People who have never flown want holiday photos and video from the air. They need a foldable GPS camera quadcopter that fits in a day bag, holds its position without skill, and shows its picture on a phone. The pilot must be able to tell nose from tail at a distance, and aim the view while flying.

A consumer brand sells it online only. It travels by parcel, so it must survive the courier. Returned aircraft are repaired, not scrapped: a damaged arm must be exchangeable without soldering. Owners change a flat battery by hand, without tools, and charge it from a phone charger. The brand's colours are white with a bright metallic edge and a red accent, and no screws may show from above in the listing photos.

| Need | Target or limit |
|---|---|
| Yearly volume | 50,000 |
| Flying mass | 500 g class, 600 g at most |
| Folded size, blades included | 195 x 125 x 80 mm at most |
| Power in hover | 55 W |
| Hover time on one charge | 0.4 h |
| Charging | 240 min at most, from 5 V, 2 A, USB Micro-B |
| Control range | 500 m over open ground |
| Picture | Full HD, aimed from level to straight down in flight |
| Push at an arm's end to fold or unfold | 4 N at most |
| Drop in its retail carton | 1 m |
| Battery transport | UN 38.3 |
| Weather | dry, 0 to 40 °C |
| Factory cost with battery | US$60 at most |

## Design

**What hovering and posting demand**

1. **Lift.** I design for 527 g, which is 5.2 N or 1.3 N a rotor. Control needs about twice that, 2.6 N. On the longest arm, 111.5 mm, this gives 2.6 x 0.1115 = 0.29 N m at the hinge.

2. **Energy.** 55 W for 0.4 h is 22 Wh. This sizes the battery, and the battery sizes the body.

**Four rotors that fit a day bag**

3. **Rotor diameter: 179 mm.** Ideal hover power is T^1.5/√(2ρA) = 6.0 W a rotor, 24 W in all, so 55 W asks for 43% overall efficiency. At that efficiency a 150 mm rotor would need 55 x 179/150 = 66 W, over the limit. Two hinged blades a rotor, each 82.5 mm from pivot to tip, trail along the body when folded.

4. **Arms folded on two levels.** Fixed arms would measure 273 x 247 mm over the motors. Arms folded side by side on one level would add at least an arm's width, 13 mm, to each flank: 111 + 26 = 137 mm, over 125. So the front arms fold rearward, high up, and the rear arms fold forward, low down. Folded, the aircraft is 173.5 x 111 x 70.6 mm. The price is an order: front arms open first, then rear. It stands on two front legs and the rear motor pods. The rear blade tips pass about 3 mm from the body. A strike could drop the aircraft on someone, so before release this gap must be tested at full throttle with the hinge's play taken up toward the body, and the rear arms made longer if a blade can touch, within the 3 mm or so that their folded motors have to the nose.

5. **Motors.** A bought 1806 outrunner, 1,700 rpm/V, drives each rotor directly. Hover needs an estimated 16 mN m at 6,200 rpm; the motor gives 22 continuously and 32 at peak. Item 1's doubled lift takes 2 x 16 = 32, the whole peak, so the propeller's torque must be measured before release and a stronger motor chosen if no margin is left. Two 2 x 5 x 2.5 mm ball bearings carry its shaft. Flats on the motor carry the torque into the hub, so the M1.6 screw only holds it down.

**Hinges that stay open without a lock**

6. **Sprung face cam.** A friction hinge can stop short of its end, and a button lock adds pieces at every corner. Instead, a sprung nylon follower rides over a fixed acetal cam. Both ends of travel lie on a ramp, so the spring pushes the arm against a stop on the body.
   - The spring rate is 10.4 N/mm (0.9 mm wire, 6.3 mm mean diameter, 2.5 coils). The weaker, rear hinge holds with 2.37 mm x 10.4 = 25 N.
   - The ramp rises 3.72 mm a radian, so it holds 25 x 3.72 = 0.09 N m. The motor's reaction, which tries to fold the arm, is 0.032 N m.
   - Over the crest it takes 41 x 3.72 = 0.15 N m, or 1.5 N at the rear motor before friction.

7. **Lead through the axis.** Each arm's root ends in a hollow 12.4 mm neck, turning in a 12.6 mm seat. The motor supply leaves through it, so folding only twists the lead. Each arm has its own speed controller and a keyed plug that passes the seat, so it is changed as a unit.

**A battery that posts safely and slides out**

8. **Two lithium polymer cells, 7.4 V, 2,800 mAh.** One cell would double the peak current from 4 x 6 = 24 A to 48 A. The pair gives 20.7 Wh, slightly short of item 2. Larger cells would take the swelling room above them or lengthen the body. They must grow in length before release, to at least 22/7.4 = 2.97 Ah. That is 6% of their 87.5 mm, or 5 mm, which the folded size allows; but it halves the rear blades' 4 mm gap to the pack, so the rear arms must be lengthened too. The larger cells' mass raises the hover power and they charge for longer, so the final capacity has to be worked out against both.

9. **Hard pack.** A flame-retardant case encloses cells, 25 A fuse and charger. The cells have 2.1 mm above them to swell into. Bevelled lower edges ride on rails, which centre the connector and refuse the pack upside down. A latch moulded into the lid springs up into a window in the deck.

10. **Charging inside the pack.** 0.9 A at 8.4 V is 7.6 W, within the 10 W of the USB supply. Spares charge away from the aircraft.

**Seeing, and being found**

11. **One tilt axis.** A fixed lens cannot look down, and a stabilised gimbal adds motors and cost. A 2 g servo turns the camera directly through 90°. Even 5 g at the camera's front face, 12 mm off the axis, would need only 0.6 mN m; the servo gives 15. The horizon therefore rolls with the aircraft.

12. **Radio kept away from plating.** The bright edge is a plated ring, so the GPS patch sits inside it under plain white plastic. Both film antennas lie on the belly, nearly 50 mm below it. The compass is 40 mm behind the battery's leads, but the rear arms' supply passes along the flight board about 11 mm below it. Its heading must be compared with the motors off and at full throttle, and the compass moved if the current turns it.

13. **Lights.** Green lamps under the front arms and red ones under the rear show the heading. A red strip lights the top.

**How each family is made**

At 50,000 a year the cost aim settles on injection moulding for all plastic pieces. Only two moulds need a slide: camera housing and battery tray. One cam, follower, pin and spring design serves all four hinges.

- Body: ABS, walls 1.2 to 1.3 mm with 1° of draft for straight-pull moulds. The ring is chrome-plated.
- Arms and covers: PC-ABS, for knocks. Arms are channels open below, so they draw straight.
- Blades, hubs and link plates: 30% glass-filled nylon, for stiffness.
- Screw caps: ABS, pressed into the propellers and glued to the deck.
- Battery case: flame-retardant PC-ABS. Lamp lenses and strip: tinted polycarbonate.
- Hinge springs: coiled wire. Cell pads: die-cut foam.
- Circuit boards: FR-4, assembled.
- Bought: motors, cells, fuse, battery connector, servo, camera, GPS, video and optical-flow modules, antennas, lens window, power key, hinge pins, lead sleeves, feet and screws.

**Cables**

- Two AWG 16 leads rise straight from the battery plug to the flight board. Each arm has its own 8 A fuse there.
- The signal sockets on that board all differ in their number of ways, so signal leads cannot be swapped.
- The panel's two leads lie in loops, so they plug in with the panel beside the body.

**Order of assembly**

1. Lower camera and servo into the hull; add nose insert, battery plug, bracket and receiver.
2. Screw on the deck and glue the caps over its two rear screws.
3. Build each arm: spring, follower and cam, closed by the pressed pin; then motor, lead, controller and cover.
4. Stand the front arms on the deck and close the upper shell over their necks.
5. Offer up the rear arms, with their propellers and caps on, and close them in with the belly cover.
6. Fit the flight board, solder the two battery leads to it and plug in the body's other leads.
7. Lay on the ring, plug in the panel's two leads and lay on the panel, screwed from below; the two rear screws go in through the empty battery tunnel.
8. Fit the front propellers and their caps, then the battery.

**Service.** Battery and panel come off first. A rear arm then needs the belly cover off, and its plug worked past the flight board; a front arm needs the flight board and upper shell off, and so the two battery leads unsoldered. A plug-in joint for 25 A must replace that solder before release, and room for it has to be found; the board then lifts off for the rear arms' plugs too. To reach a propeller's centre screw, its cap is pierced and hooked out; a deck screw's cap is prised off. New caps replace them.

**Check against the brief**

| Target | Verdict |
|---|---|
| 50,000 a year | met: moulded, coiled, die-cut and bought pieces, and assembled boards |
| Mass | met on the estimate, 527 g; to be weighed |
| Folded size | met: 173.5 x 111 x 70.6 mm |
| 55 W in hover | to be tested |
| 0.4 h hover | missed: 20.7 Wh/55 W = 22.6 min, against 24 |
| Charging | to be tested: 2.8 Ah/0.9 A = 187 min, plus the final taper |
| 500 m range | to be tested |
| Holds position without skill | to be tested: GPS, compass and flow camera are fitted |
| Nose told from tail at a distance | to be tested with the green and red lamps |
| Picture and aim | aim met: 0 to 90°. Picture open: the module is Full HD, but its 120° lens, looking level, sees the front propellers, about 45 mm above it and up to 109 mm ahead; a lens of about 85° or less must replace it. The Wi-Fi link to the phone is to be tested |
| Folding push | to be tested: about 3 N if grease keeps friction at cam and keys to 0.2, but over 4 N at 0.3; that would call for a softer spring, for which the hold of 0.09 N m against 0.032 leaves room |
| 1 m carton drop | to be tested |
| UN 38.3 | to be tested |
| Dry, 0 to 40 °C | to be tested; open vents rule out rain |
| Arm change without soldering | to be tested for the rear arms, whose plugs must pass the flight board, with little more than 3 mm beside it; missed for the front arms, as the flight board covers two of the upper shell's screws and is soldered to the battery leads |
| Battery change without tools | met: thumb latch |
| No screws seen from above | met: the panel is held from below, and caps hide the six screws that would show, one at each propeller's centre and two on the deck once the front arms open; the propellers' caps still need a test at full throttle |
| US$60 | not costed; shared hinge pieces, few slides and the single tilt axis serve it |

The model does not yet include the changes called for above: it still has the 2,800 mAh cells, the shorter rear arms, the 120° lens and the soldered battery leads.

Trade-offs I keep:

- The blades' trailing edges are thick, for easy filling, which costs some efficiency.
- With only the front arms open, the tail rests on two small collars.
- The neck's 0.2 mm play must be checked for vibration.

design.py (build123d, millimetres) builds the pieces and their assembly, and ends with product, the parts list, where each made piece names the folder of its shop programs. Its other words: bodies: what moves as one, the first standing still; joins: how the copies of a body hold; joints: a tree, each at 0 in the pose drawn; stops: copies that meet at the end of a range; followers: pushed along until they touch; springs: their two ends; cables: drawn only; order: each copy with the way it comes from, and how far; show: about six seconds of the product at work; limbs: a latch, tab or flap that bends as part of its piece; yearly: how many are made in a year; spec: the ratings, loads, sizes and flows of such a product; drives: what moves each axis; tools: tool points with their payload; balances: it walks, flies, swims or balances. Part 1 of 3:

FILE: design.py
"""Folding GPS camera quadcopter of the 500 g class, folded. The nose points to -y; +x is its left side."""

import math
from functools import cache

from build123d import *


# ---------------------------------------------------------------- sizes
WALL = 1.2
HULL_WALL = 1.3
DRAFT = 1.0
FINE_DRAFT = 0.5
SHUT_DRAFT = 3.0  # where the halves of a mould shut on each other
LEAN = math.tan(math.radians(DRAFT))
GAP = 0.1
LEAD_IN = 0.4

# Thread-forming screws: pilot, clearance hole, boss, and the well that takes the head.
PILOT, CLEAR, BOSS, WELL_BORE, WELL = 1.65, 2.3, 4.4, 4.8, 7.2
SMALL_PILOT, SMALL_CLEAR, SMALL_BOSS, SMALL_WELL_BORE, SMALL_WELL = 1.3, 1.9, 3.6, 4.0, 6.0

# Levels of the body.
BELLY_Z, WING_Z, FLOOR_Z = 3.0, 6.0, 12.0
HOUSING_Z, LEDGE_Z, DECK_Z, SEAM_Z, ROOF_Z, RIM_Z = 20.0, 32.0, 37.0, 42.0, 51.0, 54.5
DECK_UNDER = DECK_Z - WALL

# Plans are lists of corners (x, y, radius) of the left half, from nose to tail.
NOSE_Y, TAIL_Y, WAIST_X = -87.2, 78.0, 22.3
NOSE_CORNER, SHOULDER, TAIL_CORNER = (30.1, NOSE_Y, 19), (44.7, -28.8, 22), (WAIST_X, TAIL_Y, 13)
CHEEK_SLOPE = (SHOULDER[0] - NOSE_CORNER[0]) / (SHOULDER[1] - NOSE_Y)
RIM_HALF = [NOSE_CORNER, SHOULDER, (WAIST_X, 17, 45), TAIL_CORNER]
PANEL_HALF = [(23.0, -69.8, 6), (34.3, -27.5, 12), (17.7, 4.5, 45), (16.4, 70.5, 12)]
LIP_Z = (56.3, 58.0)  # top of the chrome rim at the nose and at the tail
CROWN_Z, CROWN_Y, CROWN_ACROSS, CROWN_ALONG = 66.7, 0.0, 180.0, 720.0
STRIP_W, STRIP_Y, STRIP_PROUD = 5.4, (15.2, 59.0), 0.4

SLOT_Y = -58.0  # front edge of the front arms' slots, their stop when open
STEP_Y = -60.0  # ahead of this the hull rises to the seam
TRUNK_X, HULL_END_Y = 19.5, 69.0
CHIN_FRONT, CHIN_SIDE, CHIN_BACK_Y = 5.5, 10.4, (-61.5, -65.6)  # how far the chin draws in under the nose
INSERT_X, INSERT_Z = 14.8, 15.0
HOUSING = [(14, 31.5, 0), (40.3, 44.5, 7.8), (40.3, 51.7, 5.5), (29.3, 64.3, 4), (14, 66.5, 0)]  # over each rear hinge, 3 clear of the blade tips
WING = [(17, 41.3, 0), (38.6, 41.3, 8), (38.6, 52.6, 8), (27.3, 65.5, 4), (17, 65.5, 0)]  # under it
BELLY_X, BELLY_Y = 19.1, (-62.0, HULL_END_Y)
LEDGE_SLOTS_Y = (-41.5, -28.0)
PLUG_WAY, LEAD_SLOT = (9.5, 20.8, 35.0, 45.5), (18.4, 20.8, 44.0, 51.6)  # in the deck: a rear arm's plug passes the one, its lead lies in the other
GUARD_X, GUARD_Y, GUARD_Z = (18.1, 19.7), (35.0, 58.0), (28.0, 32.5)  # the wall between that lead and the battery
COLLAR_Z = 1.0  # the belly's collars end above the feet

# Screws of the body, left side
LEDGE_SCREWS = [(35, -30), (25, -5)]
SHELL_SCREWS = [(28, -62.8), (17.6, -24), (17.6, 56.5)]
PANEL_SCREWS = [(14, -55), (10.8, 63)]
BELLY_SCREWS = [(14.8, -45), (14.8, 36)]
WING_SCREW, HOUSING_SCREW = (22, 61.2), (28.4, 60.3)
BRACKET_SCREW = (11, -65)
LEDGE_SUNK, LUG_T = 0.35, 1.5
DECK_CAP = (5.6, 2.7, 4.0, 1.9)  # over the heads of the housings' screws: outside, height, bore, depth
LUG_Z, PANEL_WELL_Z, BELLY_WELL_Z, RIB_H = 40.5, 57.0, 7.2, 4.0

# Folding arms. Their heights count from the ledge that the hinge stands on.
FRONT_HINGE, FRONT_REACH, FRONT_STOW, FRONT_FOLD = (32.3, -45.2, DECK_Z), 111.5, 89.0, 123.0
REAR_HINGE, REAR_REACH, REAR_STOW, REAR_FOLD = (30.5, 49.5, WING_Z), 101.3, -88.9, 130.0
ROOT_D, ROOT_Z, CUP_D = 16.0, (1.3, 13.6), 13.4
ARM_HALF = (7.8, 6.5)  # half width at the root and at the motor
ARM_BEVEL, COVER_T = 1.6, 1.5
CHANNEL_HALF, ARM_ROOF = 5.35, 1.5  # the walls thicken toward the root
STOP_AT = ((8.8, 11.2), (3.5, 8.2))  # where the open front and rear arm bear on the body
FRONT_ROWS = [(0, 2.8, 13.6), (26, 2.8, 13.6), (31, 6, 13.6), (FRONT_REACH, 6, 13.6)]  # along, underside, top
REAR_ROWS = [(0, 2.8, 13.6), (12, 2.8, 13.6), (26, -3.5, 10.8), (60, -3.5, 4.1), (REAR_REACH, -3.5, 4.1)]
POD_D, POD_BORE, POD_DEPTH, POD_FLOOR = 23.5, 20.9, 4.1, 1.3
COVER_FROM, COVER_SCREWS, COVER_WELL = 10.0, (21, 70), 1.4  # screws count back from the motor
LEAD_WAY = (3.9, 7.2, 5.4)  # from the channel into the neck: from, to, width
SADDLE_AT, SADDLE_Z, SLEEVE_SIZE = 21.0, 5.9, (4.0, 3.3, 4.0)  # the lead's sleeve: outside, inside, length
ESC_AT, ESC_SIZE, ESC_Z = 45.5, (40, 10, 0.8), 2.35
LAMP_AT, LAMP_SIZE = 35.0, (11, 3.4)
LEG_TOP, LEG_TIP, FOOT_T = (-2, 6.8, 4), (-1.3, 4.3, 2.45), 1.0  # from, to, half width
GUSSET = [(-10.4, -0.7), (-10.4, 1.4), (-6.5, 3.4), (-4.4, 5.4), (-3.2, 9), (-1.3, 18), (-1.3, -0.7)]  # from the motor, under the cover

# Hinge: a greased cartridge in the arm's root. A sprung follower rides over a fixed face cam, and a headed pin, pressed into the cam, shuts them in.
# Above it the root's hollow neck turns in the body and takes the lead out on the axis
PIN_D, PIN_L, PIN_HEAD, PIN_THREAD, PIN_SUNK, PIN_SEAT, PIN_GRIP = 3.0, 12.0, (7.0, 1.0), 6.0, 1.6, 3.15, 0.08
CUP_Z, HEAD_Z = 9.3, PIN_L - PIN_SUNK  # the partition between cup and neck
NECK_D, NECK_BORE, NECK_Z, NECK_SEAT, SEAT_D = 12.4, 10.0, 17.2, 12.6, 15.2
CAM_FLANGE, CAM_RING, CAM_FLOOR, CAM_HUB_Z, CAM_VALLEY, CAM_TOP = (15.6, 0.95), (9.7, 13.1), 0.8, 2.8, 1.6, 3.7
CAM_RISE, CREST, NOSE = 0.065, 21.5, 20.0  # mm a degree on the ramps; half the angle of the cam's and of the follower's flat
CAM_SWING, LUG_PLAY = 77.0, 4.0  # half the angle of the notch for the root's lug; the body stops the arm this much sooner
PEG_D, PEG_SEAT, PEG_R, PEG_L = 2.2, 2.35, 4.8, 1.5
FOLLOWER_D, FOLLOWER_H, FOLLOWER_WELL, FOLLOWER_FLOOR = 13.0, 5.4, (7.5, 9.3), (-0.8, 0.2)  # heights count from its lobes' tips
KEY_W, KEY_R, SLEEVE_D = 2.0, 5.4, 5.0
SPRING_WIRE, SPRING_D, SPRING_COILS, SPRING_FREE = 0.9, 7.2, 2.5, 9.3

# 1806 outrunner; heights count from its mounting face.
CAN_D, CAN_Z, BELL_Z = 23.0, (4.4, 11.0), 13.6
BASE_D, BASE_T, MOTOR_PCD = 20.0, 3.0, 12.0
STATOR_D, STATOR_Z, TUBE_D, TEETH, POLES = 18.0, (5.0, 11.0), 8.0, 12, 14
SHAFT_D, BEARING_D, BEARING_W, BEARING_Z = 2.0, 5.0, 2.5, (0.6, 9.1)  # MR52
STUB_D, STUB_FLATS, STUB_H = 5.0, 4.0, 2.2

# Propellers; heights count from the top of the bell.
PIVOT_R, HUB_D, HUB_T, LINK_Z, LINK_W = 7.15, 15.0, 2.5, (8.0, 10.5), 7.6
POST_D, EYE_D, BLADE_ROOT_D, BLADE_ROOT_H = 3.5, 3.75, 7.4, 5.3
PILLAR_Z, SPIGOT, HUB_SCREW_Z, PIVOT_SCREW_Z = 5.8, (3.4, 0.6), 7.6, 1.4
PROPELLER_CAP = (3.2, 1.2, 0.6)  # pressed in flush over the hub screw: outside, height, thickness of its top
BLADE_ROWS = [  # along, leading edge, trailing edge, height of the leading edge, pitch, thickness; the root swells to blend into the eye
    (0, -2.6, 2.4, 3.1, 14, 3.8), (3, -3.9, 2.9, 3.5, 16, 3.5), (5.5, -4.9, 4.3, 3.95, 16.5, 2.5), (8, -5.9, 6.3, 4.2, 17, 2.1), (14, -7.3, 12.2, 4.4, 16.5, 1.9),
    (21, -7.9, 14.3, 4.6, 15.5, 1.8), (28, -8.4, 13.2, 4.9, 15, 1.7), (41, -8.7, 10.1, 5.3, 14, 1.5), (56, -8.1, 7.1, 5.8, 13, 1.3),
    (70, -7.1, 4.9, 6.3, 12, 1.2), (77, -6.1, 3.4, 6.5, 11.5, 1.1), (80.5, -4.8, 2.1, 6.4, 11, 1.0), (82.5, -2.7, -0.1, 6.1, 11, 0.95)]
BLADE_CAMBER = 0.025
BLADE_EDGE, BLADE_TAIL = 0.3, (1.0, 0.86)  # the trailing edge closes over its last millimetre, from the least wall that fills
AEROFOIL = [(0, 0), (0.03, 0.47), (0.12, 0.83), (0.3, 1), (0.55, 0.83), (0.8, 0.43), (1, 0)]  # round-nosed: share of the chord, share of the thickness
BLADE_SWING = 111.5  # past radial, until an edge meets the hub's pillar

# Camera; it is drawn looking along +z from its tilt axis.
TILT_Y, TILT_Z, TILT_RANGE = -76.5, 22.3, 90.0
CAMERA_W, CAMERA_H, CAMERA_R, CAMERA_FRONT, CAMERA_BACK, CAMERA_WALL = 14.6, 12.8, 2.6, 12.0, 4.5, 1.1
WINDOW_D, WINDOW_T, WINDOW_Z, LENS_RINGS = 9.8, 0.8, 11.0, (6.2, 3.2)
LENS_SEAT_Z, SENSOR_Z = 9.8, 2.2
TRUNNION_D, SPLINE_D, SPLINE_FLATS, CHEEK_X = 6.4, 3.8, 3.0, (7.5, 9.1)
SPLINE_GRIP = 0.06  # the camera is pressed onto the servo's output
SERVO_X, SERVO_W, SERVO_Z = (9.8, 22.4), 8.0, (18.3, 34.2)
BRACKET_Z = SERVO_Z[1]

# Battery
PACK_X, PACK_Y, PACK_Z, PACK_WALL = 17.7, (-40.0, 85.0), (13.5, 34.3), 1.1
CAP_X, CAP_R = 21.0, 8.0
PACK_KEY = 1.4  # the lower edges are bevelled, and ride on rails in the tunnel's corners
CELL_W, CELL_T, CELL_Y = 32.4, 8.8, (-32.0, 55.5)  # 2.1 is left above the cells for them to swell
PAD_SIZE, PAD_T, PAD_Y = (24, 8), 3.0, (-26.0, 46.0)
PACK_SCREWS, PACK_WELL_Z = [(13.9, -36.2), (13.9, 58.8)], 29.0
LATCH_X, LATCH_RIB, LATCH_ROOT_Y, BARB_Y, BARB_Z, LATCH_RANGE = 6.0, 0.9, 56.0, (69.2, 73.0), 37.0, 5.6
BULKHEAD_Y, CONTACT_X, CONTACT_Z = (-43.9, -42.3), 6.0, 27.3
FUSE_X, FUSE_Y, FUSE_H = (-1.2, 9.7), (-38.4, -34.6), 8.7
USB_X, GAUGE_X = -6.5, (2.0, 4.9, 7.8, 10.7)

# Boards and modules: underside, thickness, and screws
MAIN_Z, MAIN_T, MAIN_X, MAIN_Y, MAIN_SCREWS = 43.8, 1.2, 17.5, (-48.6, 54.0, 75.0), [(14, -45.2), (14, 49.5)]
KEY_Y, KEY_H, KEY_L = 72.9, 3.6, 5.85
SUPPLY_X, SUPPLY_Y, SUPPLY_D = 3.0, -46.0, 3.0  # AWG 16, straight up from the battery's plug
RADIO_Z, RADIO_Y, RADIO_SIZE, RADIO_SCREW_X = 39.5, -75.5, (32, 15), 13.0
LAMPS_Z, LAMPS_W, LAMPS_SCREWS_Y = 57.2, 8.0, (10.0, 63.5)
CHARGER_Z, CHARGER_X, CHARGER_Y, CHARGER_SCREW = 18.8, 16.0, (62.5, 83.4), (12.8, 67)
GPS_Y, GPS_Z, GPS_SCREW_X, GPS_SOCKET_X = -18.0, 57.0, 15.3, -8.0
MODULE_Z, VIDEO_Y, VIDEO_SCREWS, FLOW_Y, FLOW_SCREW_X = 8.2, 8.0, [(13, -9), (13, 25)], -28.0, 8.0
BOARD_T, ANTENNA_SIZE, ANTENNA_Y = 1.0, (21, 7, 0.4), (-56.0, 55.5)  # the receiver's and the video board's, on the belly, far from the chrome


# ---------------------------------------------------------------- sketches and features
def paired(half):
    """A whole plan from its left half."""
    return [*half, *flipped(half)]


def flipped(corners):
    return [(-x, *rest) for x, *rest in reversed(corners)]


def oblong(x0, x1, y0, y1, r=0.0):
    x0, x1, y0, y1 = *sorted((x0, x1)), *sorted((y0, y1))
    return [(x0, y0, r), (x1, y0, r), (x1, y1, r), (x0, y1, r)]


def outline(corners, z=0.0, inset=0.0):
    """A polygon with rounded corners, drawn in by inset; z is a height, or a function of x and y."""
    turns = []
    for k, (x, y, r) in enumerate(corners):
        here = Vector(x, y)
        a, b = (here - Vector(corners[k - 1][:2])).normalized(), (Vector(corners[(k + 1) % len(corners)][:2]) - here).normalized()
        left_a, left_b, way = Vector(-a.Y, a.X), Vector(-b.Y, b.X), math.copysign(1, a.cross(b).Z)
        here += (left_a + left_b) * (inset / (1 + a.dot(b)))
        r, angle = r and max(r - way * inset, 0.3), a.get_angle(b)
        start = here - a * (r * math.tan(math.radians(angle / 2)))
        centre = start + left_a * (way * r)
        turns.append([centre + (start - centre).rotate(Axis.Z, way * angle * i / 6) for i in range(7)] if r else [here])
    edges = []
    for turn, following in zip(turns, turns[1:] + turns[:1]):
        runs = [turn] * (len(turn) > 1) + [[turn[-1] + (following[0] - turn[-1]) * (i / 6) for i in range(7)]]
        for run in runs:
            points = [Vector(p.X, p.Y, z(p.X, p.Y) if callable(z) else z) for p in run]
            if callable(z):
                edges.append(Edge.make_spline(points, parameters=list(range(7))))
            else:
                edges.append(Edge.make_three_point_arc(*points[::3]) if run is turn else Edge.make_line(*points[::6]))
    return Wire(edges)


def plan(corners, z=0.0, inset=0.0):
    return Face(outline(corners, z, inset))


def polygon(points):
    return Face(Wire.make_polygon(points))


def pad(corners, z0, z1, inset=0.0, draft=DRAFT, mode=Mode.ADD):
    """Extrudes a plan from z0 to z1; it narrows toward z1 by the draft."""
    return extrude(plan(corners, z0, inset), abs(z1 - z0), dir=(0, 0, math.copysign(1, z1 - z0)), taper=draft, mode=mode)


def pocket(corners, z0, z1, inset=0.0, draft=0.0):
    return pad(corners, z0, z1, inset, draft, Mode.SUBTRACT)


def cutter(corners, z0, z1, draft=0.0):
    """The solid of a notch, which a piece and its mould share."""
    return pad(corners, z0, z1, 0, draft, Mode.PRIVATE)


def side_cutter(profile):
    """A profile of (y, z), drawn out across the whole body."""
    return Solid.extrude(polygon([(-80, y, z) for y, z in profile]), (160, 0, 0))


def cones(points, d, z0, z1, draft=FINE_DRAFT):
    """Round bosses or holes, d across at z0, that narrow toward z1 by the draft."""
    h, planes = abs(z1 - z0), [Plane((x, y, z0), x_dir=(0.6, 0.8, 0), z_dir=(0, 0, z1 - z0)) for x, y, *_ in points]
    return [Solid.make_cone(d / 2, d / 2 - h * math.tan(math.radians(draft)), h, p) if draft else Solid.make_cylinder(d / 2, h, p) for p in planes]


def boss(points, d, z0, z1, draft=FINE_DRAFT):
    add(cones(points, d, z0, z1, draft))


def bore(points, d, z0, z1, draft=0.0):
    add(cones(points, d, z0, z1, draft), mode=Mode.SUBTRACT)


def pilot(points, z0, z1, d=PILOT):
    """Cored holes for thread-forming screws, open at z0."""
    bore(points, d + 0.005 * abs(z1 - z0), z0, z1, FINE_DRAFT)


def lead_in(points, d, z, way, size=LEAD_IN):
    """Chamfers the mouths of holes that start at z and run up (1) or down (-1)."""
    bore(points, d + 2 * size, z, z + way * 1.2 * size, 45)


def dowel(points, d, z0, z1, size=LEAD_IN, draft=0.0):
    """Round bosses whose ends at z1 are chamfered."""
    shoulder = z1 - math.copysign(size, z1 - z0)
    boss(points, d, z0, shoulder, draft)
    boss(points, d - 2 * abs(shoulder - z0) * math.tan(math.radians(draft)), shoulder, z1, 40)


def socket(points, d, z, way):
    """Rims that catch the ends of bosses, d across, and steer them to their seats at z."""
    boss(points, d + 2.1, z - way * 0.5, z + way * 1.0, DRAFT)
    bore(points, d + 0.1, z, z + way * 1.0)
    lead_in(points, d + 0.1, z + way * 1.0, -way)


def sector(r0, r1, z0, z1, start, end):
    """Part of a ring round z, between two angles."""
    return Solid.revolve(polygon([(*polar(r, start), z) for r, z in ((r0, z0), (r1, z0), (r1, z1), (r0, z1))]), end - start, Axis.Z)


def rod(d, start, end):
    way = Vector(end) - Vector(start)
    return Solid.make_cylinder(d / 2, way.length, Plane(start, z_dir=way))


def turned(profile, mode=Mode.ADD):
    """Revolves a profile of (radius, z) about z."""
    return revolve(polygon([(r, 0, z) for r, z in profile]), Axis.Z, mode=mode)


def polar(r, angle, origin=(0, 0)):
    return origin[0] + r * math.cos(math.radians(angle)), origin[1] + r * math.sin(math.radians(angle))


def between(rows, at):
    """The row at a place between the given ones, on straight lines."""
    a, b = next((a, b) for a, b in zip(rows, rows[1:]) if at <= b[0] or b is rows[-1])
    return [u + (v - u) * (at - a[0]) / (b[0] - a[0]) for u, v in zip(a, b)]


def faired(rows, at):
    """The row at a place between the given ones, on smooth curves."""
    k = max(i for i in range(len(rows) - 1) if rows[i][0] <= at)
    rate = lambda i: [(v - u) / (rows[i + 1][0] - rows[i][0]) for u, v in zip(rows[i], rows[i + 1])]
    slope = lambda i: [2 * p * q / (p + q) if p * q > 0 else 0 for p, q in zip(rate(max(i - 1, 0)), rate(min(i, len(rows) - 2)))]
    h = rows[k + 1][0] - rows[k][0]
    t = (at - rows[k][0]) / h
    return [(1 + 2 * t) * (1 - t) ** 2 * a + t * (1 - t) ** 2 * h * p + t * t * (3 - 2 * t) * b + t * t * (t - 1) * h * q
            for a, b, p, q in zip(rows[k], rows[k + 1], slope(k), slope(k + 1))]


RIM, PANEL = paired(RIM_HALF), paired(PANEL_HALF)
CENTRE = [(0, 0)]


def rim_inset(z):
    return (RIM_Z - z) * LEAN


def cheek_x(y):
    return NOSE_CORNER[0] + CHEEK_SLOPE * (y - NOSE_Y)


def cam_angle(front):
    """The cam's crest lies under the arm at mid travel."""
    return FRONT_STOW - FRONT_FOLD / 2 if front else REAR_STOW + REAR_FOLD / 2


def pegs(front):
    return paired([polar(PEG_R, cam_angle(front) + a, FRONT_HINGE if front else REAR_HINGE) for a in (0, 180)])


# ---------------------------------------------------------------- top cover
def crown(x, y, depth=0.0):
    reach = CROWN_ALONG - CROWN_ACROSS + math.sqrt((CROWN_ACROSS - depth) ** 2 - x * x)
    return CROWN_Z - CROWN_ALONG + math.sqrt(reach ** 2 - (y - CROWN_Y) ** 2)


@cache
def under_crown(depth):
    """All that lies deeper than this under the panel's doubly curved top."""
    sections = []
    for y in range(-115, 116, 23):
        arc = [Vector(x, y, crown(x, y, depth)) for x in range(-70, 71, 20)]
        foot = [arc[-1], Vector(70, y, 0), Vector(-70, y, 0), arc[0]]
        sections.append(Wire([Edge.make_spline(arc), *(Edge.make_line(a, b) for a, b in zip(foot, foot[1:]))]))
    return Solid.make_loft(sections)


def on_crown(depth):
    return lambda x, y: crown(x, y, depth)


def on_lip(depth):
    return lambda x, y: between([(NOSE_Y, LIP_Z[0]), (TAIL_Y, LIP_Z[1])], y)[1] - depth


STRIP = oblong(-STRIP_W / 2, STRIP_W / 2, *STRIP_Y, 2.5)
LAMPS_SCREWS = [(0, y) for y in LAMPS_SCREWS_Y]
GPS_SCREWS = paired([(GPS_SCREW_X, GPS_Y)])


def make_top_panel():
    with BuildPart() as panel:
        pad(PANEL, RIM_Z, CROWN_Z + 1, draft=0)
        pocket(STRIP, RIM_Z, CROWN_Z + 1, -GAP)
        add(under_crown(0), mode=Mode.INTERSECT)
        fillet(panel.faces().filter_by(GeomType.BSPLINE).sort_by(SortBy.AREA)[-1].outer_wire().edges(), 0.5)
        add(under_crown(WALL), mode=Mode.SUBTRACT)
        # Bosses for the body screws, the GPS module and the lamp board
        for points, d, hole, z in ((paired(PANEL_SCREWS), BOSS, PILOT, PANEL_WELL_Z), (GPS_SCREWS, SMALL_BOSS, SMALL_PILOT, GPS_Z + BOARD_T),
                                   (LAMPS_SCREWS, SMALL_BOSS, SMALL_PILOT, LAMPS_Z + BOARD_T)):
            for point in points:
                boss([point], d, crown(*point, WALL / 2), z)
                pilot([point], z, crown(*point, WALL), hole)
    return panel.part


def make_red_strip():
    with BuildPart() as strip:
        pad(STRIP, LAMPS_Z, CROWN_Z + 1, draft=0)
        add(under_crown(-STRIP_PROUD), mode=Mode.INTERSECT)
        fillet(strip.faces().filter_by(GeomType.BSPLINE).edges(), 0.6)
        # A flange under the panel, and two feet that stand on the lamp board
        add(pad(STRIP, LAMPS_Z, CROWN_Z + 1, -1.4, 0, Mode.PRIVATE) & under_crown(WALL))
        add(under_crown(WALL + 1.1), mode=Mode.SUBTRACT)
        for y in (STRIP_Y[0] + 2, STRIP_Y[1] - 2):
            boss([(0, y)], 2.4, crown(0, y, WALL + 0.5), LAMPS_Z + BOARD_T, DRAFT)
    return strip.part


def make_chrome_bevel():
    """A ring, lofted round its section: up the rim, over the bevel, into the panel's rebate and back underneath."""
    section = [(RIM, RIM_Z, 0), (RIM, on_lip(0), 0.05), (PANEL, on_crown(0.45), -0.6), (PANEL, on_crown(0.45), -GAP - 0.03),
               (PANEL, on_crown(WALL), -GAP), (PANEL, on_crown(WALL), 1.0), (PANEL, on_crown(WALL + 1.1), 1.0), (PANEL, on_crown(WALL + 1.1), -0.2),
               (RIM, on_lip(0.7), 2.35), (RIM, RIM_Z - 1.5, 2.28), (RIM, RIM_Z - 1.5, WALL + 0.18), (RIM, RIM_Z, WALL + 0.12)]
    loops = [outline(*loop) for loop in section]
    with BuildPart() as bevel:
        add(Solid.make_loft([*loops, loops[0]], ruled=True))
        # The lip is notched over the front hinges
        for side in (1, -1):
            pocket(oblong(side * FRONT_HINGE[0], side * 45, FRONT_HINGE[1] - 8, FRONT_HINGE[1] + 4.5), RIM_Z - 2, RIM_Z)
    return bevel.part


# ---------------------------------------------------------------- body
@cache
def shell_form(wall):
    """The outside of the upper shell, or what lies a wall inside it."""
    past = float(wall > 0)
    slotted = paired([NOSE_CORNER, (cheek_x(SLOT_Y), SLOT_Y, 0), (WAIST_X, SLOT_Y, 3), TAIL_CORNER])
    with BuildPart() as form:
        pad(RIM, RIM_Z + past, ROOF_Z + wall, rim_inset(RIM_Z + past) + wall)
        pad(slotted, ROOF_Z + wall, DECK_Z - past, rim_inset(ROOF_Z + wall) + wall)
    return form.part


def shell_lugs():
    """Plans of the lugs that reach from the wall to each screw."""
    (x, y), *sides = SHELL_SCREWS
    lugs = [[(x - 3.2, y - 3.2, 0.8), (x + 3.2, y - 3.2, 2), (x + 6.8, y + 2, 1), (x + 6.8, SLOT_Y - 0.8, 0), (x - 3.2, SLOT_Y - 0.8, 0)],
            *(oblong(x - 3.2, WAIST_X - 0.8, y - 3.2, y + 3.2, 0.8) for x, y in sides)]
    return lugs + [flipped(lug) for lug in lugs]


def shell_notches():
    """Open to the lower edge: the step over the hull's nose; the power key and four air outlets"""
    return [side_cutter([(-120, 0), (STEP_Y + SEAM_Z * LEAN, 0), (STEP_Y, SEAM_Z), (-120, SEAM_Z)]),
            cutter(oblong(-2.2, 2.2, TAIL_Y - 3, TAIL_Y + 1), DECK_Z - 1, MAIN_Z + MAIN_T + KEY_H + 2.2, DRAFT),
            *(cutter(oblong(x - 0.9, x + 0.9, TAIL_Y - 3, TAIL_Y + 1), DECK_Z - 1, SEAM_Z + 1, DRAFT) for x in (-8.5, -5.2, 5.2, 8.5))]


def neck_seats(hinge, middle, d):
    """Bearings for two arms' necks, in a wall whose middle lies at this height."""
    hinges, shoulder, top = paired([hinge]), hinge[2] + ROOT_Z[1] + GAP, hinge[2] + NECK_Z
    boss(hinges, d, middle, top, DRAFT)
    boss(hinges, SEAT_D, middle, shoulder, 3)
    bore(hinges, NECK_SEAT, shoulder, top)
    lead_in(hinges, NECK_SEAT, shoulder, 1)


def make_upper_shell():
    with BuildPart() as shell:
        add(shell_form(0))
        add(shell_form(WALL), mode=Mode.SUBTRACT)
        add(shell_notches(), mode=Mode.SUBTRACT)
        # Lands that stop the open front arms, each backed by a thicker wall and a cored corner post
        near, far = stop_face(True, ROOF_Z - DECK_Z)
        for side in (list, flipped):
            pad(side([near, far, (far[0] - 0.5, SLOT_Y - 0.8, 0), (near[0] - 1.6, SLOT_Y - 0.8, 0)]), ROOF_Z + 0.3, DECK_Z + ROOT_Z[0])
            for z in (DECK_Z, ROOF_Z + WALL):
                pad(side(oblong(WAIST_X + 2.5, cheek_x(STEP_Y) - 0.7, STEP_Y + 0.05, SLOT_Y - 0.7)), SEAM_Z, z, draft=FINE_DRAFT)
            pad(side([(cheek_x(y) - inset, y, 0) for y, inset in ((SLOT_Y - 0.8, 5.9), (SLOT_Y - 0.8, 0.6), (SLOT_Y - 8.4, 0.6))]), SEAM_Z, ROOF_Z + WALL, draft=FINE_DRAFT)
        bore(paired([(cheek_x(SLOT_Y) - 3.1, SLOT_Y - 2.6)]), 2, ROOF_Z + WALL, SEAM_Z + 1.5, FINE_DRAFT)
        # Bearings of the front arms' necks, braced to the waist
        for side in (1, -1):
            pad(oblong(side * (WAIST_X - 1.1), side * FRONT_HINGE[0], FRONT_HINGE[1] - WALL / 2, FRONT_HINGE[1] + WALL / 2), ROOF_Z + WALL / 2, RIM_Z - 0.8)
        neck_seats(FRONT_HINGE, ROOF_Z + WALL / 2, SEAT_D)
        for lug in shell_lugs():
            pad(lug, LUG_Z, LUG_Z + LUG_T, draft=0)
        bore(paired(SHELL_SCREWS), CLEAR, DECK_Z, LUG_Z + 2)
    return shell.part


def chin(z, wall=0.0):
    """At this height: the y of the nose, and how far the cheeks have drawn in."""
    height = LEDGE_Z - FLOOR_Z
    t = max(LEDGE_Z - z, 0) / height
    front, side = (rim_inset(z) + reach * t ** n + wall * math.hypot(1, reach * n * t ** (n - 1) / height) for reach, n in ((CHIN_FRONT, 4.5), (CHIN_SIDE, 2.2)))
    return NOSE_Y + front, side


def chin_plan(z, wall):
    y, side = chin(z, wall)
    t = max(LEDGE_Z - z, 0) / (LEDGE_Z - FLOOR_Z)
    back = CHIN_BACK_Y[1] + (CHIN_BACK_Y[0] - CHIN_BACK_Y[1]) * (1 - t) ** 2 + 0.3 * (1 - t) - wall
    drawn_in = side * math.hypot(1, CHEEK_SLOPE)
    return plan(paired([(cheek_x(y) - drawn_in, y, NOSE_CORNER[2] - side - 1.2 * t * t), (cheek_x(back) - drawn_in, back, 3 - wall)]), z)


def arm_half(along, z, reach):
    """Half the width of an arm at a place and a height."""
    return between([(0, ARM_HALF[0]), (reach, ARM_HALF[1])], along)[1] - (z - ROOT_Z[0]) * LEAN


def stop_face(front, z):
    """Ends of the land that the open left arm bears on, at a height above its ledge."""
    hinge, reach, heading, side = (FRONT_HINGE, FRONT_REACH, FRONT_STOW - FRONT_FOLD, -90) if front else (REAR_HINGE, REAR_REACH, REAR_STOW + REAR_FOLD, 90)
    return [(*polar(arm_half(s, z, reach), heading + side, polar(s, heading, hinge)), 0) for s in STOP_AT[not front]]


def haunch():
    """Plan of the buttress behind the left rear hinge, whose front face stops the open arm."""
    return [(14, 57.5, 0), *stop_face(False, ROOT_Z[1] - ARM_BEVEL), (28.6, 63.7, 2), (14, 65.5, 0)]


@cache
def hull_form(wall):
    """The outside of the hull, or what lies a wall inside it."""
    top, past = SEAM_Z + 1 + wall, 3 * wall
    levels = [LEDGE_Z + wall - (LEDGE_Z - FLOOR_Z) * k / 10 for k in range(11)]
    with BuildPart() as form:
        pad(RIM, top, LEDGE_Z + wall, rim_inset(top) + wall)
        loft([chin_plan(z, wall) for z in levels])
        pad(oblong(-TRUNK_X, TRUNK_X, -69, TAIL_Y + 10 + past), DECK_UNDER - 1, FLOOR_Z + wall, wall - 3 * LEAN)
        for side in (list, flipped):
            pad(side(HOUSING), top, HOUSING_Z + wall, wall - (top - DECK_Z) * LEAN)
            pad(side(haunch()), HOUSING_Z + 2, FLOOR_Z + wall, wall - 4 * LEAN)
    return form.part


def hull_top():
    """All above the hull's rim, which steps down behind the nose, and the window of the nose insert."""
    step = STEP_Y - 0.05
    return [side_cutter([(-120, SEAM_Z), (step, SEAM_Z), (step + (SEAM_Z - DECK_Z) * LEAN, DECK_Z), (120, DECK_Z), (120, 80), (-120, 80)]),
            cutter(oblong(-INSERT_X - 0.3, INSERT_X + 0.3, NOSE_Y - 1, -80), SEAM_Z + 1, INSERT_Z, FINE_DRAFT)]


def hull_end():
    """All behind the mouth of the battery tunnel."""
    return side_cutter([(HULL_END_Y - DECK_Z * LEAN, 0), (120, 0), (120, 2 * DECK_Z), (HULL_END_Y + DECK_Z * LEAN, 2 * DECK_Z)])


def key_prisms(inset, y0, y1, x_out, z_under, ramp=0.0):
    """The two lower corners of the battery, beyond its bevels drawn in by inset; at y1 they may fall away in a ramp."""
    x, z = PACK_X - (PACK_Z[1] - PACK_Z[0]) * math.tan(math.radians(FINE_DRAFT)) - PACK_KEY, PACK_Z[0]
    stations = [(y0, inset), *([(y1 - ramp, inset), (y1, inset - LEAD_IN)] if ramp else [(y1, inset)])]
    corner = lambda side, y, x0: Wire.make_polygon([(side * (x0 + z_under - z), y, z_under), (side * x_out, y, z_under), (side * x_out, y, z + x_out - x0)])
    return [Solid.make_loft([corner(side, y, x - depth * math.sqrt(2)) for y, depth in stations], ruled=True) for side in (1, -1)]


def make_hull():
    columns, inside = paired([HOUSING_SCREW]), FLOOR_Z + HULL_WALL / 2
    with BuildPart() as hull:
        add(hull_form(0))
        add(hull_form(HULL_WALL), mode=Mode.SUBTRACT)
        add([*hull_top(), hull_end()], mode=Mode.SUBTRACT)
        # Cheeks that carry the camera, the slot that it looks down through, and the servo's seat
        for side in (1, -1):
            pad(oblong(side * CHEEK_X[0], side * CHEEK_X[1], TILT_Y - 4.9, TILT_Y + 5.2), inside + 0.3, TILT_Z + 4, draft=FINE_DRAFT)
        pocket(oblong(-CHEEK_X[0], CHEEK_X[0], NOSE_Y - 1, TILT_Y + 7.6), FLOOR_Z - 1, INSERT_Z + 1)
        add(rod(TRUNNION_D + 0.2, (-10, TILT_Y, TILT_Z), (10, TILT_Y, TILT_Z)), mode=Mode.SUBTRACT)
        pocket(oblong(-10, 10, TILT_Y - TRUNNION_D / 2 - 0.2, TILT_Y + TRUNNION_D / 2 + 0.2), TILT_Z + 5, TILT_Z, draft=0.9)
        for x in (12.5, 17):
            pad(oblong(x - 0.65, x + 0.65, TILT_Y - 5.3, TILT_Y + 5.6), FLOOR_Z + 1.2, TILT_Z - 1, draft=FINE_DRAFT)
        pocket(oblong(11, 19, TILT_Y - SERVO_W / 2 - GAP, TILT_Y + SERVO_W / 2 + GAP), SERVO_Z[0], TILT_Z)
        boss(paired([BRACKET_SCREW]), BOSS + 0.8, inside, BRACKET_Z)
        pilot(paired([BRACKET_SCREW]), BRACKET_Z, BRACKET_Z - 6)
        bore(paired([BRACKET_SCREW]), 2.8, FLOOR_Z, BRACKET_Z - 7.2, FINE_DRAFT)
        # Bulkhead at the end of the battery tunnel, notched for the plug
        pad(oblong(-TRUNK_X + 0.7, TRUNK_X - 0.7, *BULKHEAD_Y), inside, DECK_UNDER, draft=FINE_DRAFT)
        pocket(oblong(-CONTACT_X - 0.15, CONTACT_X + 0.15, -46, -40), DECK_Z, CONTACT_Z, draft=FINE_DRAFT)
        # Rails that centre the battery and refuse it upside down
        add(key_prisms(-0.07, BULKHEAD_Y[1] - 0.5, HULL_END_Y - 0.6, PACK_X + 0.7, inside, 1.5))
        # Bearings of the rear arms' necks, and a wall that keeps each lead out of the tunnel
        neck_seats(REAR_HINGE, HOUSING_Z + HULL_WALL / 2, SEAT_D + 1.4)
        for side in (1, -1):
            for y, top in zip((GUARD_Y[0], PLUG_WAY[3]), GUARD_Z):
                pad(oblong(side * GUARD_X[0], side * GUARD_X[1], y, GUARD_Y[1]), HOUSING_Z + HULL_WALL / 2, top, draft=FINE_DRAFT)
        # Bosses of the belly cover, a block behind each rear arm's stop that carries a cored column for the deck, screw holes and a cable way
        boss(paired([WING_SCREW]), BOSS, inside, HOUSING_Z - 1)
        for side in (1, -1):
            pad(oblong(side * (WING_SCREW[0] - 2), side * (WING_SCREW[0] + 2), WING_SCREW[1] - 3, WING_SCREW[1]), inside, HOUSING_Z - 1.2, draft=FINE_DRAFT)
        for side in (list, flipped):
            pad(side([(x - 0.45, y + 0.5, 0) for x, y, _ in stop_face(False, ROOT_Z[1] - ARM_BEVEL)] + [(28.4, 63.1, 0), (26.4, 63.3, 0), (26.4, 58.1, 0)]), inside, HOUSING_Z + 1, draft=0)
        boss(columns, BOSS + 0.3, HOUSING_Z + HULL_WALL / 2, DECK_UNDER)
        pilot(columns, DECK_UNDER, DECK_UNDER - 6)
        bore(columns, 2.2, FLOOR_Z, DECK_UNDER - 7.2, FINE_DRAFT)
        pilot(paired([WING_SCREW]), FLOOR_Z, HOUSING_Z - 2.2)
        boss(paired(BELLY_SCREWS), BOSS, inside, BELLY_WELL_Z)
        pilot(paired(BELLY_SCREWS), BELLY_WELL_Z, FLOOR_Z + 0.4)
        bore(paired([*LEDGE_SCREWS, FRONT_HINGE]), CLEAR, LEDGE_Z - 1, DECK_Z)
        bore(paired([*LEDGE_SCREWS, FRONT_HINGE]), 4.3, LEDGE_Z, LEDGE_Z + LEDGE_SUNK)
        bore(paired(PANEL_SCREWS), WELL_BORE, FLOOR_Z - 1, FLOOR_Z + 2)
        pocket(oblong(-7, 7, -59, -49, 2), FLOOR_Z - 1, FLOOR_Z + 2)
    return hull.part


def make_nose_insert():
    levels = [INSERT_Z + k for k in range(int(LEDGE_Z - INSERT_Z) + 1)]
    outer, inner = ([Vector(0, chin(z, wall)[0], z) for z in (*levels, SEAM_Z)] for wall in (0, HULL_WALL))
    profile = Face(Wire([Edge.make_spline(outer[:-1]), Edge.make_line(*outer[-2:]), Edge.make_line(outer[-1], inner[-1]),
                         Edge.make_line(*inner[-2:]), Edge.make_spline(inner[:-1]), Edge.make_line(inner[0], outer[0])]))
    lap = [(chin(z, wall)[0], z) for z, wall in ((SEAM_Z - 0.3, 1.45), (SEAM_Z - 0.3, 2.45), (LEDGE_Z + 1, 2.45), (LEDGE_Z + 1, 1.45))]
    slot = Plane.XZ.offset(-NOSE_Y + 1) * plan(oblong(-CHEEK_X[0] - GAP, CHEEK_X[0] + GAP, 0, TILT_Z + CAMERA_H / 2 + 0.3, CAMERA_R + 0.3))
    with BuildPart() as insert:
        extrude(profile, INSERT_X, dir=(1, 0, 0), both=True)
        extrude(slot, 10, dir=(0, 1, 0), mode=Mode.SUBTRACT)
        # Flanges that lap behind the hull's wall
        for side in (1, -1):
            extrude(polygon([(side * (INSERT_X - 1.2), y - 0.5 * (k in (0, 3)), z) for k, (y, z) in enumerate(lap)]), 1.2, dir=(side, 0, 0))
            extrude(polygon([(side * INSERT_X, y, z) for y, z in lap]), 1.8, dir=(side, 0, 0))
    return insert.part


def cam_seats(front):
    """Holes for the pins and for the cams' pegs, in a ledge."""
    hinge = FRONT_HINGE if front else REAR_HINGE
    for points, d, depth in ((paired([hinge]), PIN_SEAT, PIN_SUNK), (pegs(front), PEG_SEAT, PEG_L + GAP)):
        bore(points, d, hinge[2], hinge[2] - depth)
        lead_in(points, d, hinge[2], -1, 0.3)


def make_deck():
    """Roof of the battery tunnel, top of the ledges, and carrier of the flight board."""
    front, rear, middle = paired([FRONT_HINGE]), paired([REAR_HINGE]), DECK_Z - WALL / 2
    edge = HULL_WALL + GAP
    with BuildPart() as deck:
        pad(RIM, DECK_UNDER, DECK_Z, rim_inset(DECK_UNDER) + edge, 0)
        for side in (list, flipped):
            pad(side(HOUSING), DECK_UNDER, DECK_Z, edge + WALL * LEAN, 0)
        for y in LEDGE_SLOTS_Y:
            for side in (1, -1):
                x = min(cheek_x(y), 43) - 2.9
                pocket(oblong(side * x, side * 50, y - 2, y + 2), LEDGE_Z, SEAM_Z)
        # Camera bay, cable ways and the window that the battery's latch drops into
        pocket(oblong(-50, 50, NOSE_Y, -68), LEDGE_Z, SEAM_Z)
        pocket(oblong(-17, 17, NOSE_Y, -60.5, 2), LEDGE_Z, SEAM_Z)
        pocket(oblong(-8.5, 8.5, -70, -48.5, 2), LEDGE_Z, SEAM_Z)
        pocket(oblong(-4.3, 4.3, BARB_Y[0] - 0.3, BARB_Y[1] + 0.2), LEDGE_Z, SEAM_Z)
        pocket(oblong(-SUPPLY_X - 1.8, SUPPLY_X + 1.8, -52, SUPPLY_Y + 1.8, 1.5), LEDGE_Z, SEAM_Z)
        for side in (1, -1):
            for x0, x1, y0, y1 in (PLUG_WAY, LEAD_SLOT):
                pocket(oblong(side * x0, side * x1, y0, y1, 0.8), LEDGE_Z, SEAM_Z)
        # Lower seats of the front hinges
        boss(front, 6, middle, LEDGE_Z + HULL_WALL)
        bore(front, CLEAR - 0.1, LEDGE_Z, SEAM_Z)
        cam_seats(True)
        # Collars over the rear hinges, and the holes of the screws behind them.
        boss(rear, 8, middle, DECK_Z + 1.8, 3)
        bore(rear, 5.4, DECK_Z, SEAM_Z)
        bore(paired([HOUSING_SCREW]), CLEAR, LEDGE_Z, SEAM_Z)
        # Ribs across and along the tunnel, and two runners that hold the battery's nose down on its rails
        pad(oblong(-WAIST_X + 2, WAIST_X - 2, PACK_Y[0] - WALL / 2, PACK_Y[0] + WALL / 2), middle, DECK_Z + RIB_H, draft=FINE_DRAFT)
        for x in (-7, 7):
            pad(oblong(x - WALL / 2, x + WALL / 2, PACK_Y[0], MAIN_Y[1] + 2), middle, DECK_Z + RIB_H - 0.3, draft=FINE_DRAFT)
            runner = [(PACK_Y[0], DECK_UNDER), (PACK_Y[0] + 0.3, DECK_UNDER - 0.3), (PACK_Y[0] + 12, DECK_UNDER - 0.3), (PACK_Y[0] + 15, DECK_UNDER)]
            extrude(polygon([(1.6 * x, y, z) for y, z in runner]), 0.6, both=True)
        # Bosses, posts and wells
        boss(paired(LEDGE_SCREWS), BOSS, middle, LEDGE_Z + HULL_WALL)
        boss(paired(LEDGE_SCREWS), BOSS, middle, DECK_Z + 0.8)
        pilot(paired(LEDGE_SCREWS), LEDGE_Z + HULL_WALL, DECK_Z + 1)
        boss(paired(SHELL_SCREWS), BOSS, middle, LUG_Z)
        pilot(paired(SHELL_SCREWS), LUG_Z, DECK_UNDER - 0.1)
        boss(paired(MAIN_SCREWS), BOSS, middle, MAIN_Z)
        pilot(paired(MAIN_SCREWS), MAIN_Z, DECK_Z)
        boss(paired(PANEL_SCREWS), WELL, middle, PANEL_WELL_Z)
        socket(paired(PANEL_SCREWS), BOSS, PANEL_WELL_Z, 1)
        bore(paired(PANEL_SCREWS), WELL_BORE, DECK_UNDER, PANEL_WELL_Z - WALL, FINE_DRAFT)
        bore(paired(PANEL_SCREWS), CLEAR, DECK_Z, CROWN_Z)
        boss([(0, KEY_Y - 6), *paired([(15, 11.5)])], 3, middle, MAIN_Z)
    return deck.part


def make_deck_cap():
    """Hides the head of a screw behind a rear hinge."""
    d, height, inside, depth = DECK_CAP
    with BuildPart() as cap:
        boss(CENTRE, d, 0, height, DRAFT)
        fillet(cap.faces().sort_by(Axis.Z)[-1].edges(), 0.5)
        bore(CENTRE, inside, 0, depth, FINE_DRAFT)
    return cap.part


BELLY = oblong(-BELLY_X, BELLY_X, *BELLY_Y, 4)
FLOW_SCREWS = paired([(FLOW_SCREW_X, FLOW_Y)])


def belly_outlets():
    return [cutter(oblong(side * (BELLY_X - 2.5), side * (BELLY_X + 1), VIDEO_Y + y - 1, VIDEO_Y + y + 1), FLOOR_Z + 1, WING_Z + 1, 3)
            for side in (1, -1) for y in (-18, -14, -10, 10, 14, 18, *((-6, -2, 2, 6) if side > 0 else ()))]


def make_belly_cover():
    rear, inside = paired([REAR_HINGE]), BELLY_Z + WALL / 2
    with BuildPart() as belly:
        pad(BELLY, WING_Z, BELLY_Z)
        fillet(belly.faces().sort_by(Axis.Z)[0].edges(), 1.5)
        pad(BELLY, WING_Z, FLOOR_Z)
        for side in (list, flipped):
            pad(side(WING), WING_Z, BELLY_Z)
        pocket(BELLY, FLOOR_Z, BELLY_Z + WALL, WALL + 0.05, FINE_DRAFT)
        # The wings are cored from below, and seat the rear hinges.
        for side in (list, flipped):
            pocket(side([(BELLY_X - 1, *WING[0][1:]), *WING[1:3], (30.6, 61.7, 0), (27, 56.4, 1), (BELLY_X - 1, 56.4, 0)]), BELLY_Z, WING_Z - WALL, WALL + 0.1, DRAFT)
        # Collars sink the hinge screws, and carry the tail while the rear arms are still folded.
        boss(rear, 6.8, WING_Z - WALL / 2, COLLAR_Z)
        bore(rear, 4.3, COLLAR_Z, BELLY_Z, DRAFT)
        bore(rear, CLEAR - 0.1, 0, FLOOR_Z)
        cam_seats(False)
        for points, top in ((paired([WING_SCREW]), FLOOR_Z), (paired(BELLY_SCREWS), BELLY_WELL_Z)):
            boss(points, WELL - 0.2, inside, top)
            bore(points, WELL_BORE - 0.2, BELLY_Z, top - WALL, FINE_DRAFT)
            bore(points, CLEAR, BELLY_Z, FLOOR_Z + 1)
        socket(paired(BELLY_SCREWS), BOSS, BELLY_WELL_Z, 1)
        bore(paired(BELLY_SCREWS), CLEAR, BELLY_Z, FLOOR_Z)
        bore(paired(PANEL_SCREWS), WELL_BORE, 0, FLOOR_Z)
        # Video board and downward camera, card slot, cooling slots under the board's heat sink and outlets in both sides.
        boss(paired(VIDEO_SCREWS) + FLOW_SCREWS, SMALL_BOSS, inside, MODULE_Z)
        pilot(paired(VIDEO_SCREWS) + FLOW_SCREWS, MODULE_Z, BELLY_Z + 0.92, SMALL_PILOT)
        bore([(0, FLOW_Y)], 6.6, 0, WING_Z)
        pocket(oblong(-BELLY_X - 1, -BELLY_X + 2.5, VIDEO_Y - 6.5, VIDEO_Y + 6.5), FLOOR_Z + 1, MODULE_Z + 0.6, draft=3)
        add(belly_outlets(), mode=Mode.SUBTRACT)
        vents = [plan(oblong(x - 0.8, x + 0.8, y - 6, y + 6, 0.7)) for x in (-9, -6, -3, 0, 3, 6, 9) for y in (-8, 8, 24, 44)]
        extrude(vents, WING_Z, dir=(0, 0, 1), mode=Mode.SUBTRACT)
    return belly.part


# ---------------------------------------------------------------- camera
CAMERA = oblong(-CAMERA_W / 2, CAMERA_W / 2, -CAMERA_H / 2, CAMERA_H / 2, CAMERA_R)
RADIO_SCREWS = paired([(RADIO_SCREW_X, RADIO_Y)])


def spline_shaft(x0, x1, play=0.0):
    """The servo's output along x, with two flats."""
    return rod(SPLINE_D + play, (x0, 0, 0), (x1, 0, 0)) & Solid.make_box(x1 - x0 + 2, 10, SPLINE_FLATS + play, Plane((x0 - 1, -5, -(SPLINE_FLATS + play) / 2)))


def cable_trunnion(way):
    """Half of the hollow right trunnion, on one side of the split"""
    add(rod(TRUNNION_D, (0.6 - CAMERA_W / 2, 0, 0), (-CHEEK_X[1] - 0.3, 0, 0)) & Solid.make_box(40, 20, 10, Plane((-20, -10, min(10 * way, 0)))))
    add(rod(SPLINE_D, (-5, 0, 0), (-12, 0, 0)), mode=Mode.SUBTRACT)


def make_camera_housing():
    with BuildPart() as housing:
        pad(CAMERA, 0, CAMERA_FRONT)
        fillet(housing.faces().sort_by(Axis.Z)[-1].edges(), 0.4)
        pocket(CAMERA, 0, LENS_SEAT_Z, CAMERA_WALL, DRAFT)
        pocket(CAMERA, CAMERA_FRONT, CAMERA_FRONT - 0.4, 1.1, 10)
        bore(CENTRE, WINDOW_D + 0.2, WINDOW_Z, CAMERA_FRONT)
        bore(CENTRE, 5.6, 0, CAMERA_FRONT)
        cable_trunnion(1)
        # The left trunnion is whole, and grips the servo's output without play
        end = CHEEK_X[1] + 0.3
        add(rod(TRUNNION_D, (CAMERA_W / 2 - CAMERA_WALL + GAP, 0, 0), (end, 0, 0)))
        add([spline_shaft(5, 12, -SPLINE_GRIP), Solid.make_cone(SPLINE_D / 2 + 0.3, SPLINE_FLATS / 2 - GAP, 0.8, Plane((end, 0, 0), z_dir=(-1, 0, 0)))], mode=Mode.SUBTRACT)
    return housing.part


def make_camera_back():
    with BuildPart() as back:
        pad(CAMERA, 0, -CAMERA_BACK)
        fillet(back.faces().sort_by(Axis.Z)[0].edges(), 2)
        pocket(CAMERA, 0, CAMERA_WALL - CAMERA_BACK + 0.2, CAMERA_WALL, 6)
        cable_trunnion(-1)
        add(rod(TRUNNION_D + GAP, (5, 0, 0), (12, 0, 0)), mode=Mode.SUBTRACT)
        # Two tongues locate it in the housing.
        for side in (1, -1):
            pad(oblong(-2.5, 2.5, side * (CAMERA_H / 2 - CAMERA_WALL - 1.2), side * (CAMERA_H / 2 - CAMERA_WALL - GAP)), CAMERA_WALL - CAMERA_BACK - 0.2, SENSOR_Z - 0.25, draft=FINE_DRAFT)
            pad(oblong(-2.5, 2.5, side * (CAMERA_H / 2 - CAMERA_WALL - 0.5), side * (CAMERA_H / 2 - CAMERA_WALL + 0.3)), -2.5, 0, draft=0)
    return back.part


def make_lens_window():
    with BuildPart() as window:
        turned([(0, 0), (WINDOW_D / 2, 0), (WINDOW_D / 2, WINDOW_T - 0.15), (WINDOW_D / 2 - 0.15, WINDOW_T), (0, WINDOW_T)])
        for k, d in enumerate(LENS_RINGS, 1):
            bore(CENTRE, d, WINDOW_T, WINDOW_T - 0.12 * k)
    return window.part

def make_camera_module():  # M7 lens on its sensor board
    with BuildPart() as module:
        pad(CAMERA, SENSOR_Z, SENSOR_Z + 1, CAMERA_WALL + 0.15, 0)
        pad(oblong(-4, 4, -4, 4, 0.5), SENSOR_Z + 1, SENSOR_Z + 4, draft=0)
        boss(CENTRE, 7, SENSOR_Z + 4, LENS_SEAT_Z, 0)
        boss(CENTRE, 5.4, LENS_SEAT_Z, WINDOW_Z - 0.2, 0)
    return module.part


def make_servo_case():
    with BuildPart() as case:
        pad(oblong(*SERVO_X, -SERVO_W / 2, SERVO_W / 2, 0.6), SERVO_Z[0] - TILT_Z, SERVO_Z[1] - TILT_Z, draft=0)
        add(rod(SPLINE_D + 0.06, (SERVO_X[0], 0, 0), (SERVO_X[0] + 4, 0, 0)), mode=Mode.SUBTRACT)
    return case.part


def make_servo_output():
    with BuildPart() as output:
        add(spline_shaft(CAMERA_W / 2 - CAMERA_WALL, SERVO_X[0]))
        add(rod(SPLINE_D, (SERVO_X[0], 0, 0), (SERVO_X[0] + 4, 0, 0)))
    return output.part


def make_tilt_bracket():
    top, middle = BRACKET_Z + WALL, BRACKET_Z + WALL / 2
    front, back = chin(top, HULL_WALL)[0] + GAP, BRACKET_SCREW[1] + 3.4
    with BuildPart() as bracket:
        pad([(-13, front, 1), (13, front, 1), (13, TILT_Y - 5.4, 0), (SERVO_X[1] + 1.4, TILT_Y - 5.4, 1), (SERVO_X[1] + 1.4, TILT_Y + 5.4, 1), (15.5, TILT_Y + 5.4, 1),
             (15.5, back, 3), (6.5, back, 2), (6.5, -68, 2), (-6.5, -68, 2), (-6.5, back, 2), (-15.5, back, 3), (-15.5, TILT_Y - 5.4, 1), (-13, TILT_Y - 5.4, 0)], BRACKET_Z, top, draft=0)
        # Two tongues close the notches over the trunnions, and a rim holds the servo's top.
        for side in (1, -1):
            pad(oblong(side * CHEEK_X[0], side * (CHEEK_X[1] - GAP), TILT_Y - TRUNNION_D / 2 - 0.05, TILT_Y + TRUNNION_D / 2 + 0.05), middle, TILT_Z + 2, draft=FINE_DRAFT)
        add(rod(TRUNNION_D + 0.2, (-10, TILT_Y, TILT_Z), (10, TILT_Y, TILT_Z)), mode=Mode.SUBTRACT)
        pad(oblong(SERVO_X[0] + 4, SERVO_X[1] + 1.2, TILT_Y - 5.2, TILT_Y + 5.2, 0.8), middle, BRACKET_Z - 2, draft=0)
        pocket(oblong(SERVO_X[0], SERVO_X[1] + GAP, TILT_Y - SERVO_W / 2 - GAP, TILT_Y + SERVO_W / 2 + GAP), BRACKET_Z - 3, BRACKET_Z)
        bore(paired([BRACKET_SCREW]), CLEAR, LEDGE_Z, DECK_Z)
        boss(RADIO_SCREWS, SMALL_BOSS, middle, RADIO_Z)
        pilot(RADIO_SCREWS, RADIO_Z, BRACKET_Z + 0.9, SMALL_PILOT)
    return bracket.part


# ---------------------------------------------------------------- arms
def arm_section(along, under, top, reach, depth=0.0):
    """Across the arm: drafted sides and bevelled top edges. At depth 0 it is the outside, at 1 the channel, which is open below."""
    under, top, bevel = under - bool(depth), top - depth * ARM_ROOF, ARM_BEVEL - 0.8 * depth
    wall = depth * (arm_half(along, ROOT_Z[0], reach) - CHANNEL_HALF)
    half = [(arm_half(along, under, reach) - wall, under), (arm_half(along, top - bevel, reach) - wall, top - bevel), (arm_half(along, top, reach) - wall - bevel, top)]
    return polygon([(along, y, z) for y, z in paired(half)])


def arm_beam(rows, depth=0.0):
    return Solid.make_loft([arm_section(*row, rows[-1][0], depth).outer_wire() for row in rows], ruled=True)


def motor_seat(rows):
    return rows[-1][2] - POD_DEPTH


def saddle_z(rows):
    return between(rows, SADDLE_AT)[1] + SADDLE_Z


def motor_holes(x=0.0):
    return [polar(MOTOR_PCD / 2, 45 + 90 * k, (x, 0)) for k in range(4)]


def pod_notch(rows):
    """Where the motor's leads enter the channel"""
    reach, under, top = rows[-1]
    return cutter(oblong(reach - POD_D / 2 - 1, reach - 7.5, -2.6, 2.6), under - 1, top - ARM_ROOF - GAP, DRAFT)


def lead_way():
    """A slot through the cup's wall and the partition, by which the lead rises from the channel into the neck"""
    x0, x1, width = LEAD_WAY
    roof = ROOT_Z[1] - ARM_ROOF
    ceiling = [(x0, 0), (COVER_FROM, 0), (COVER_FROM, roof), (x1, roof), (x0, ROOT_Z[1] + 0.7)]
    way = oblong(x0, COVER_FROM, -width / 2, width / 2)
    slot = cutter(way, 0, CUP_Z, DRAFT) + pad(way, CUP_Z, NECK_Z, CUP_Z * LEAN, SHUT_DRAFT, Mode.PRIVATE)
    return slot & Solid.extrude(polygon([(x, -width, z) for x, z in ceiling]), (0, 2 * width, 0))
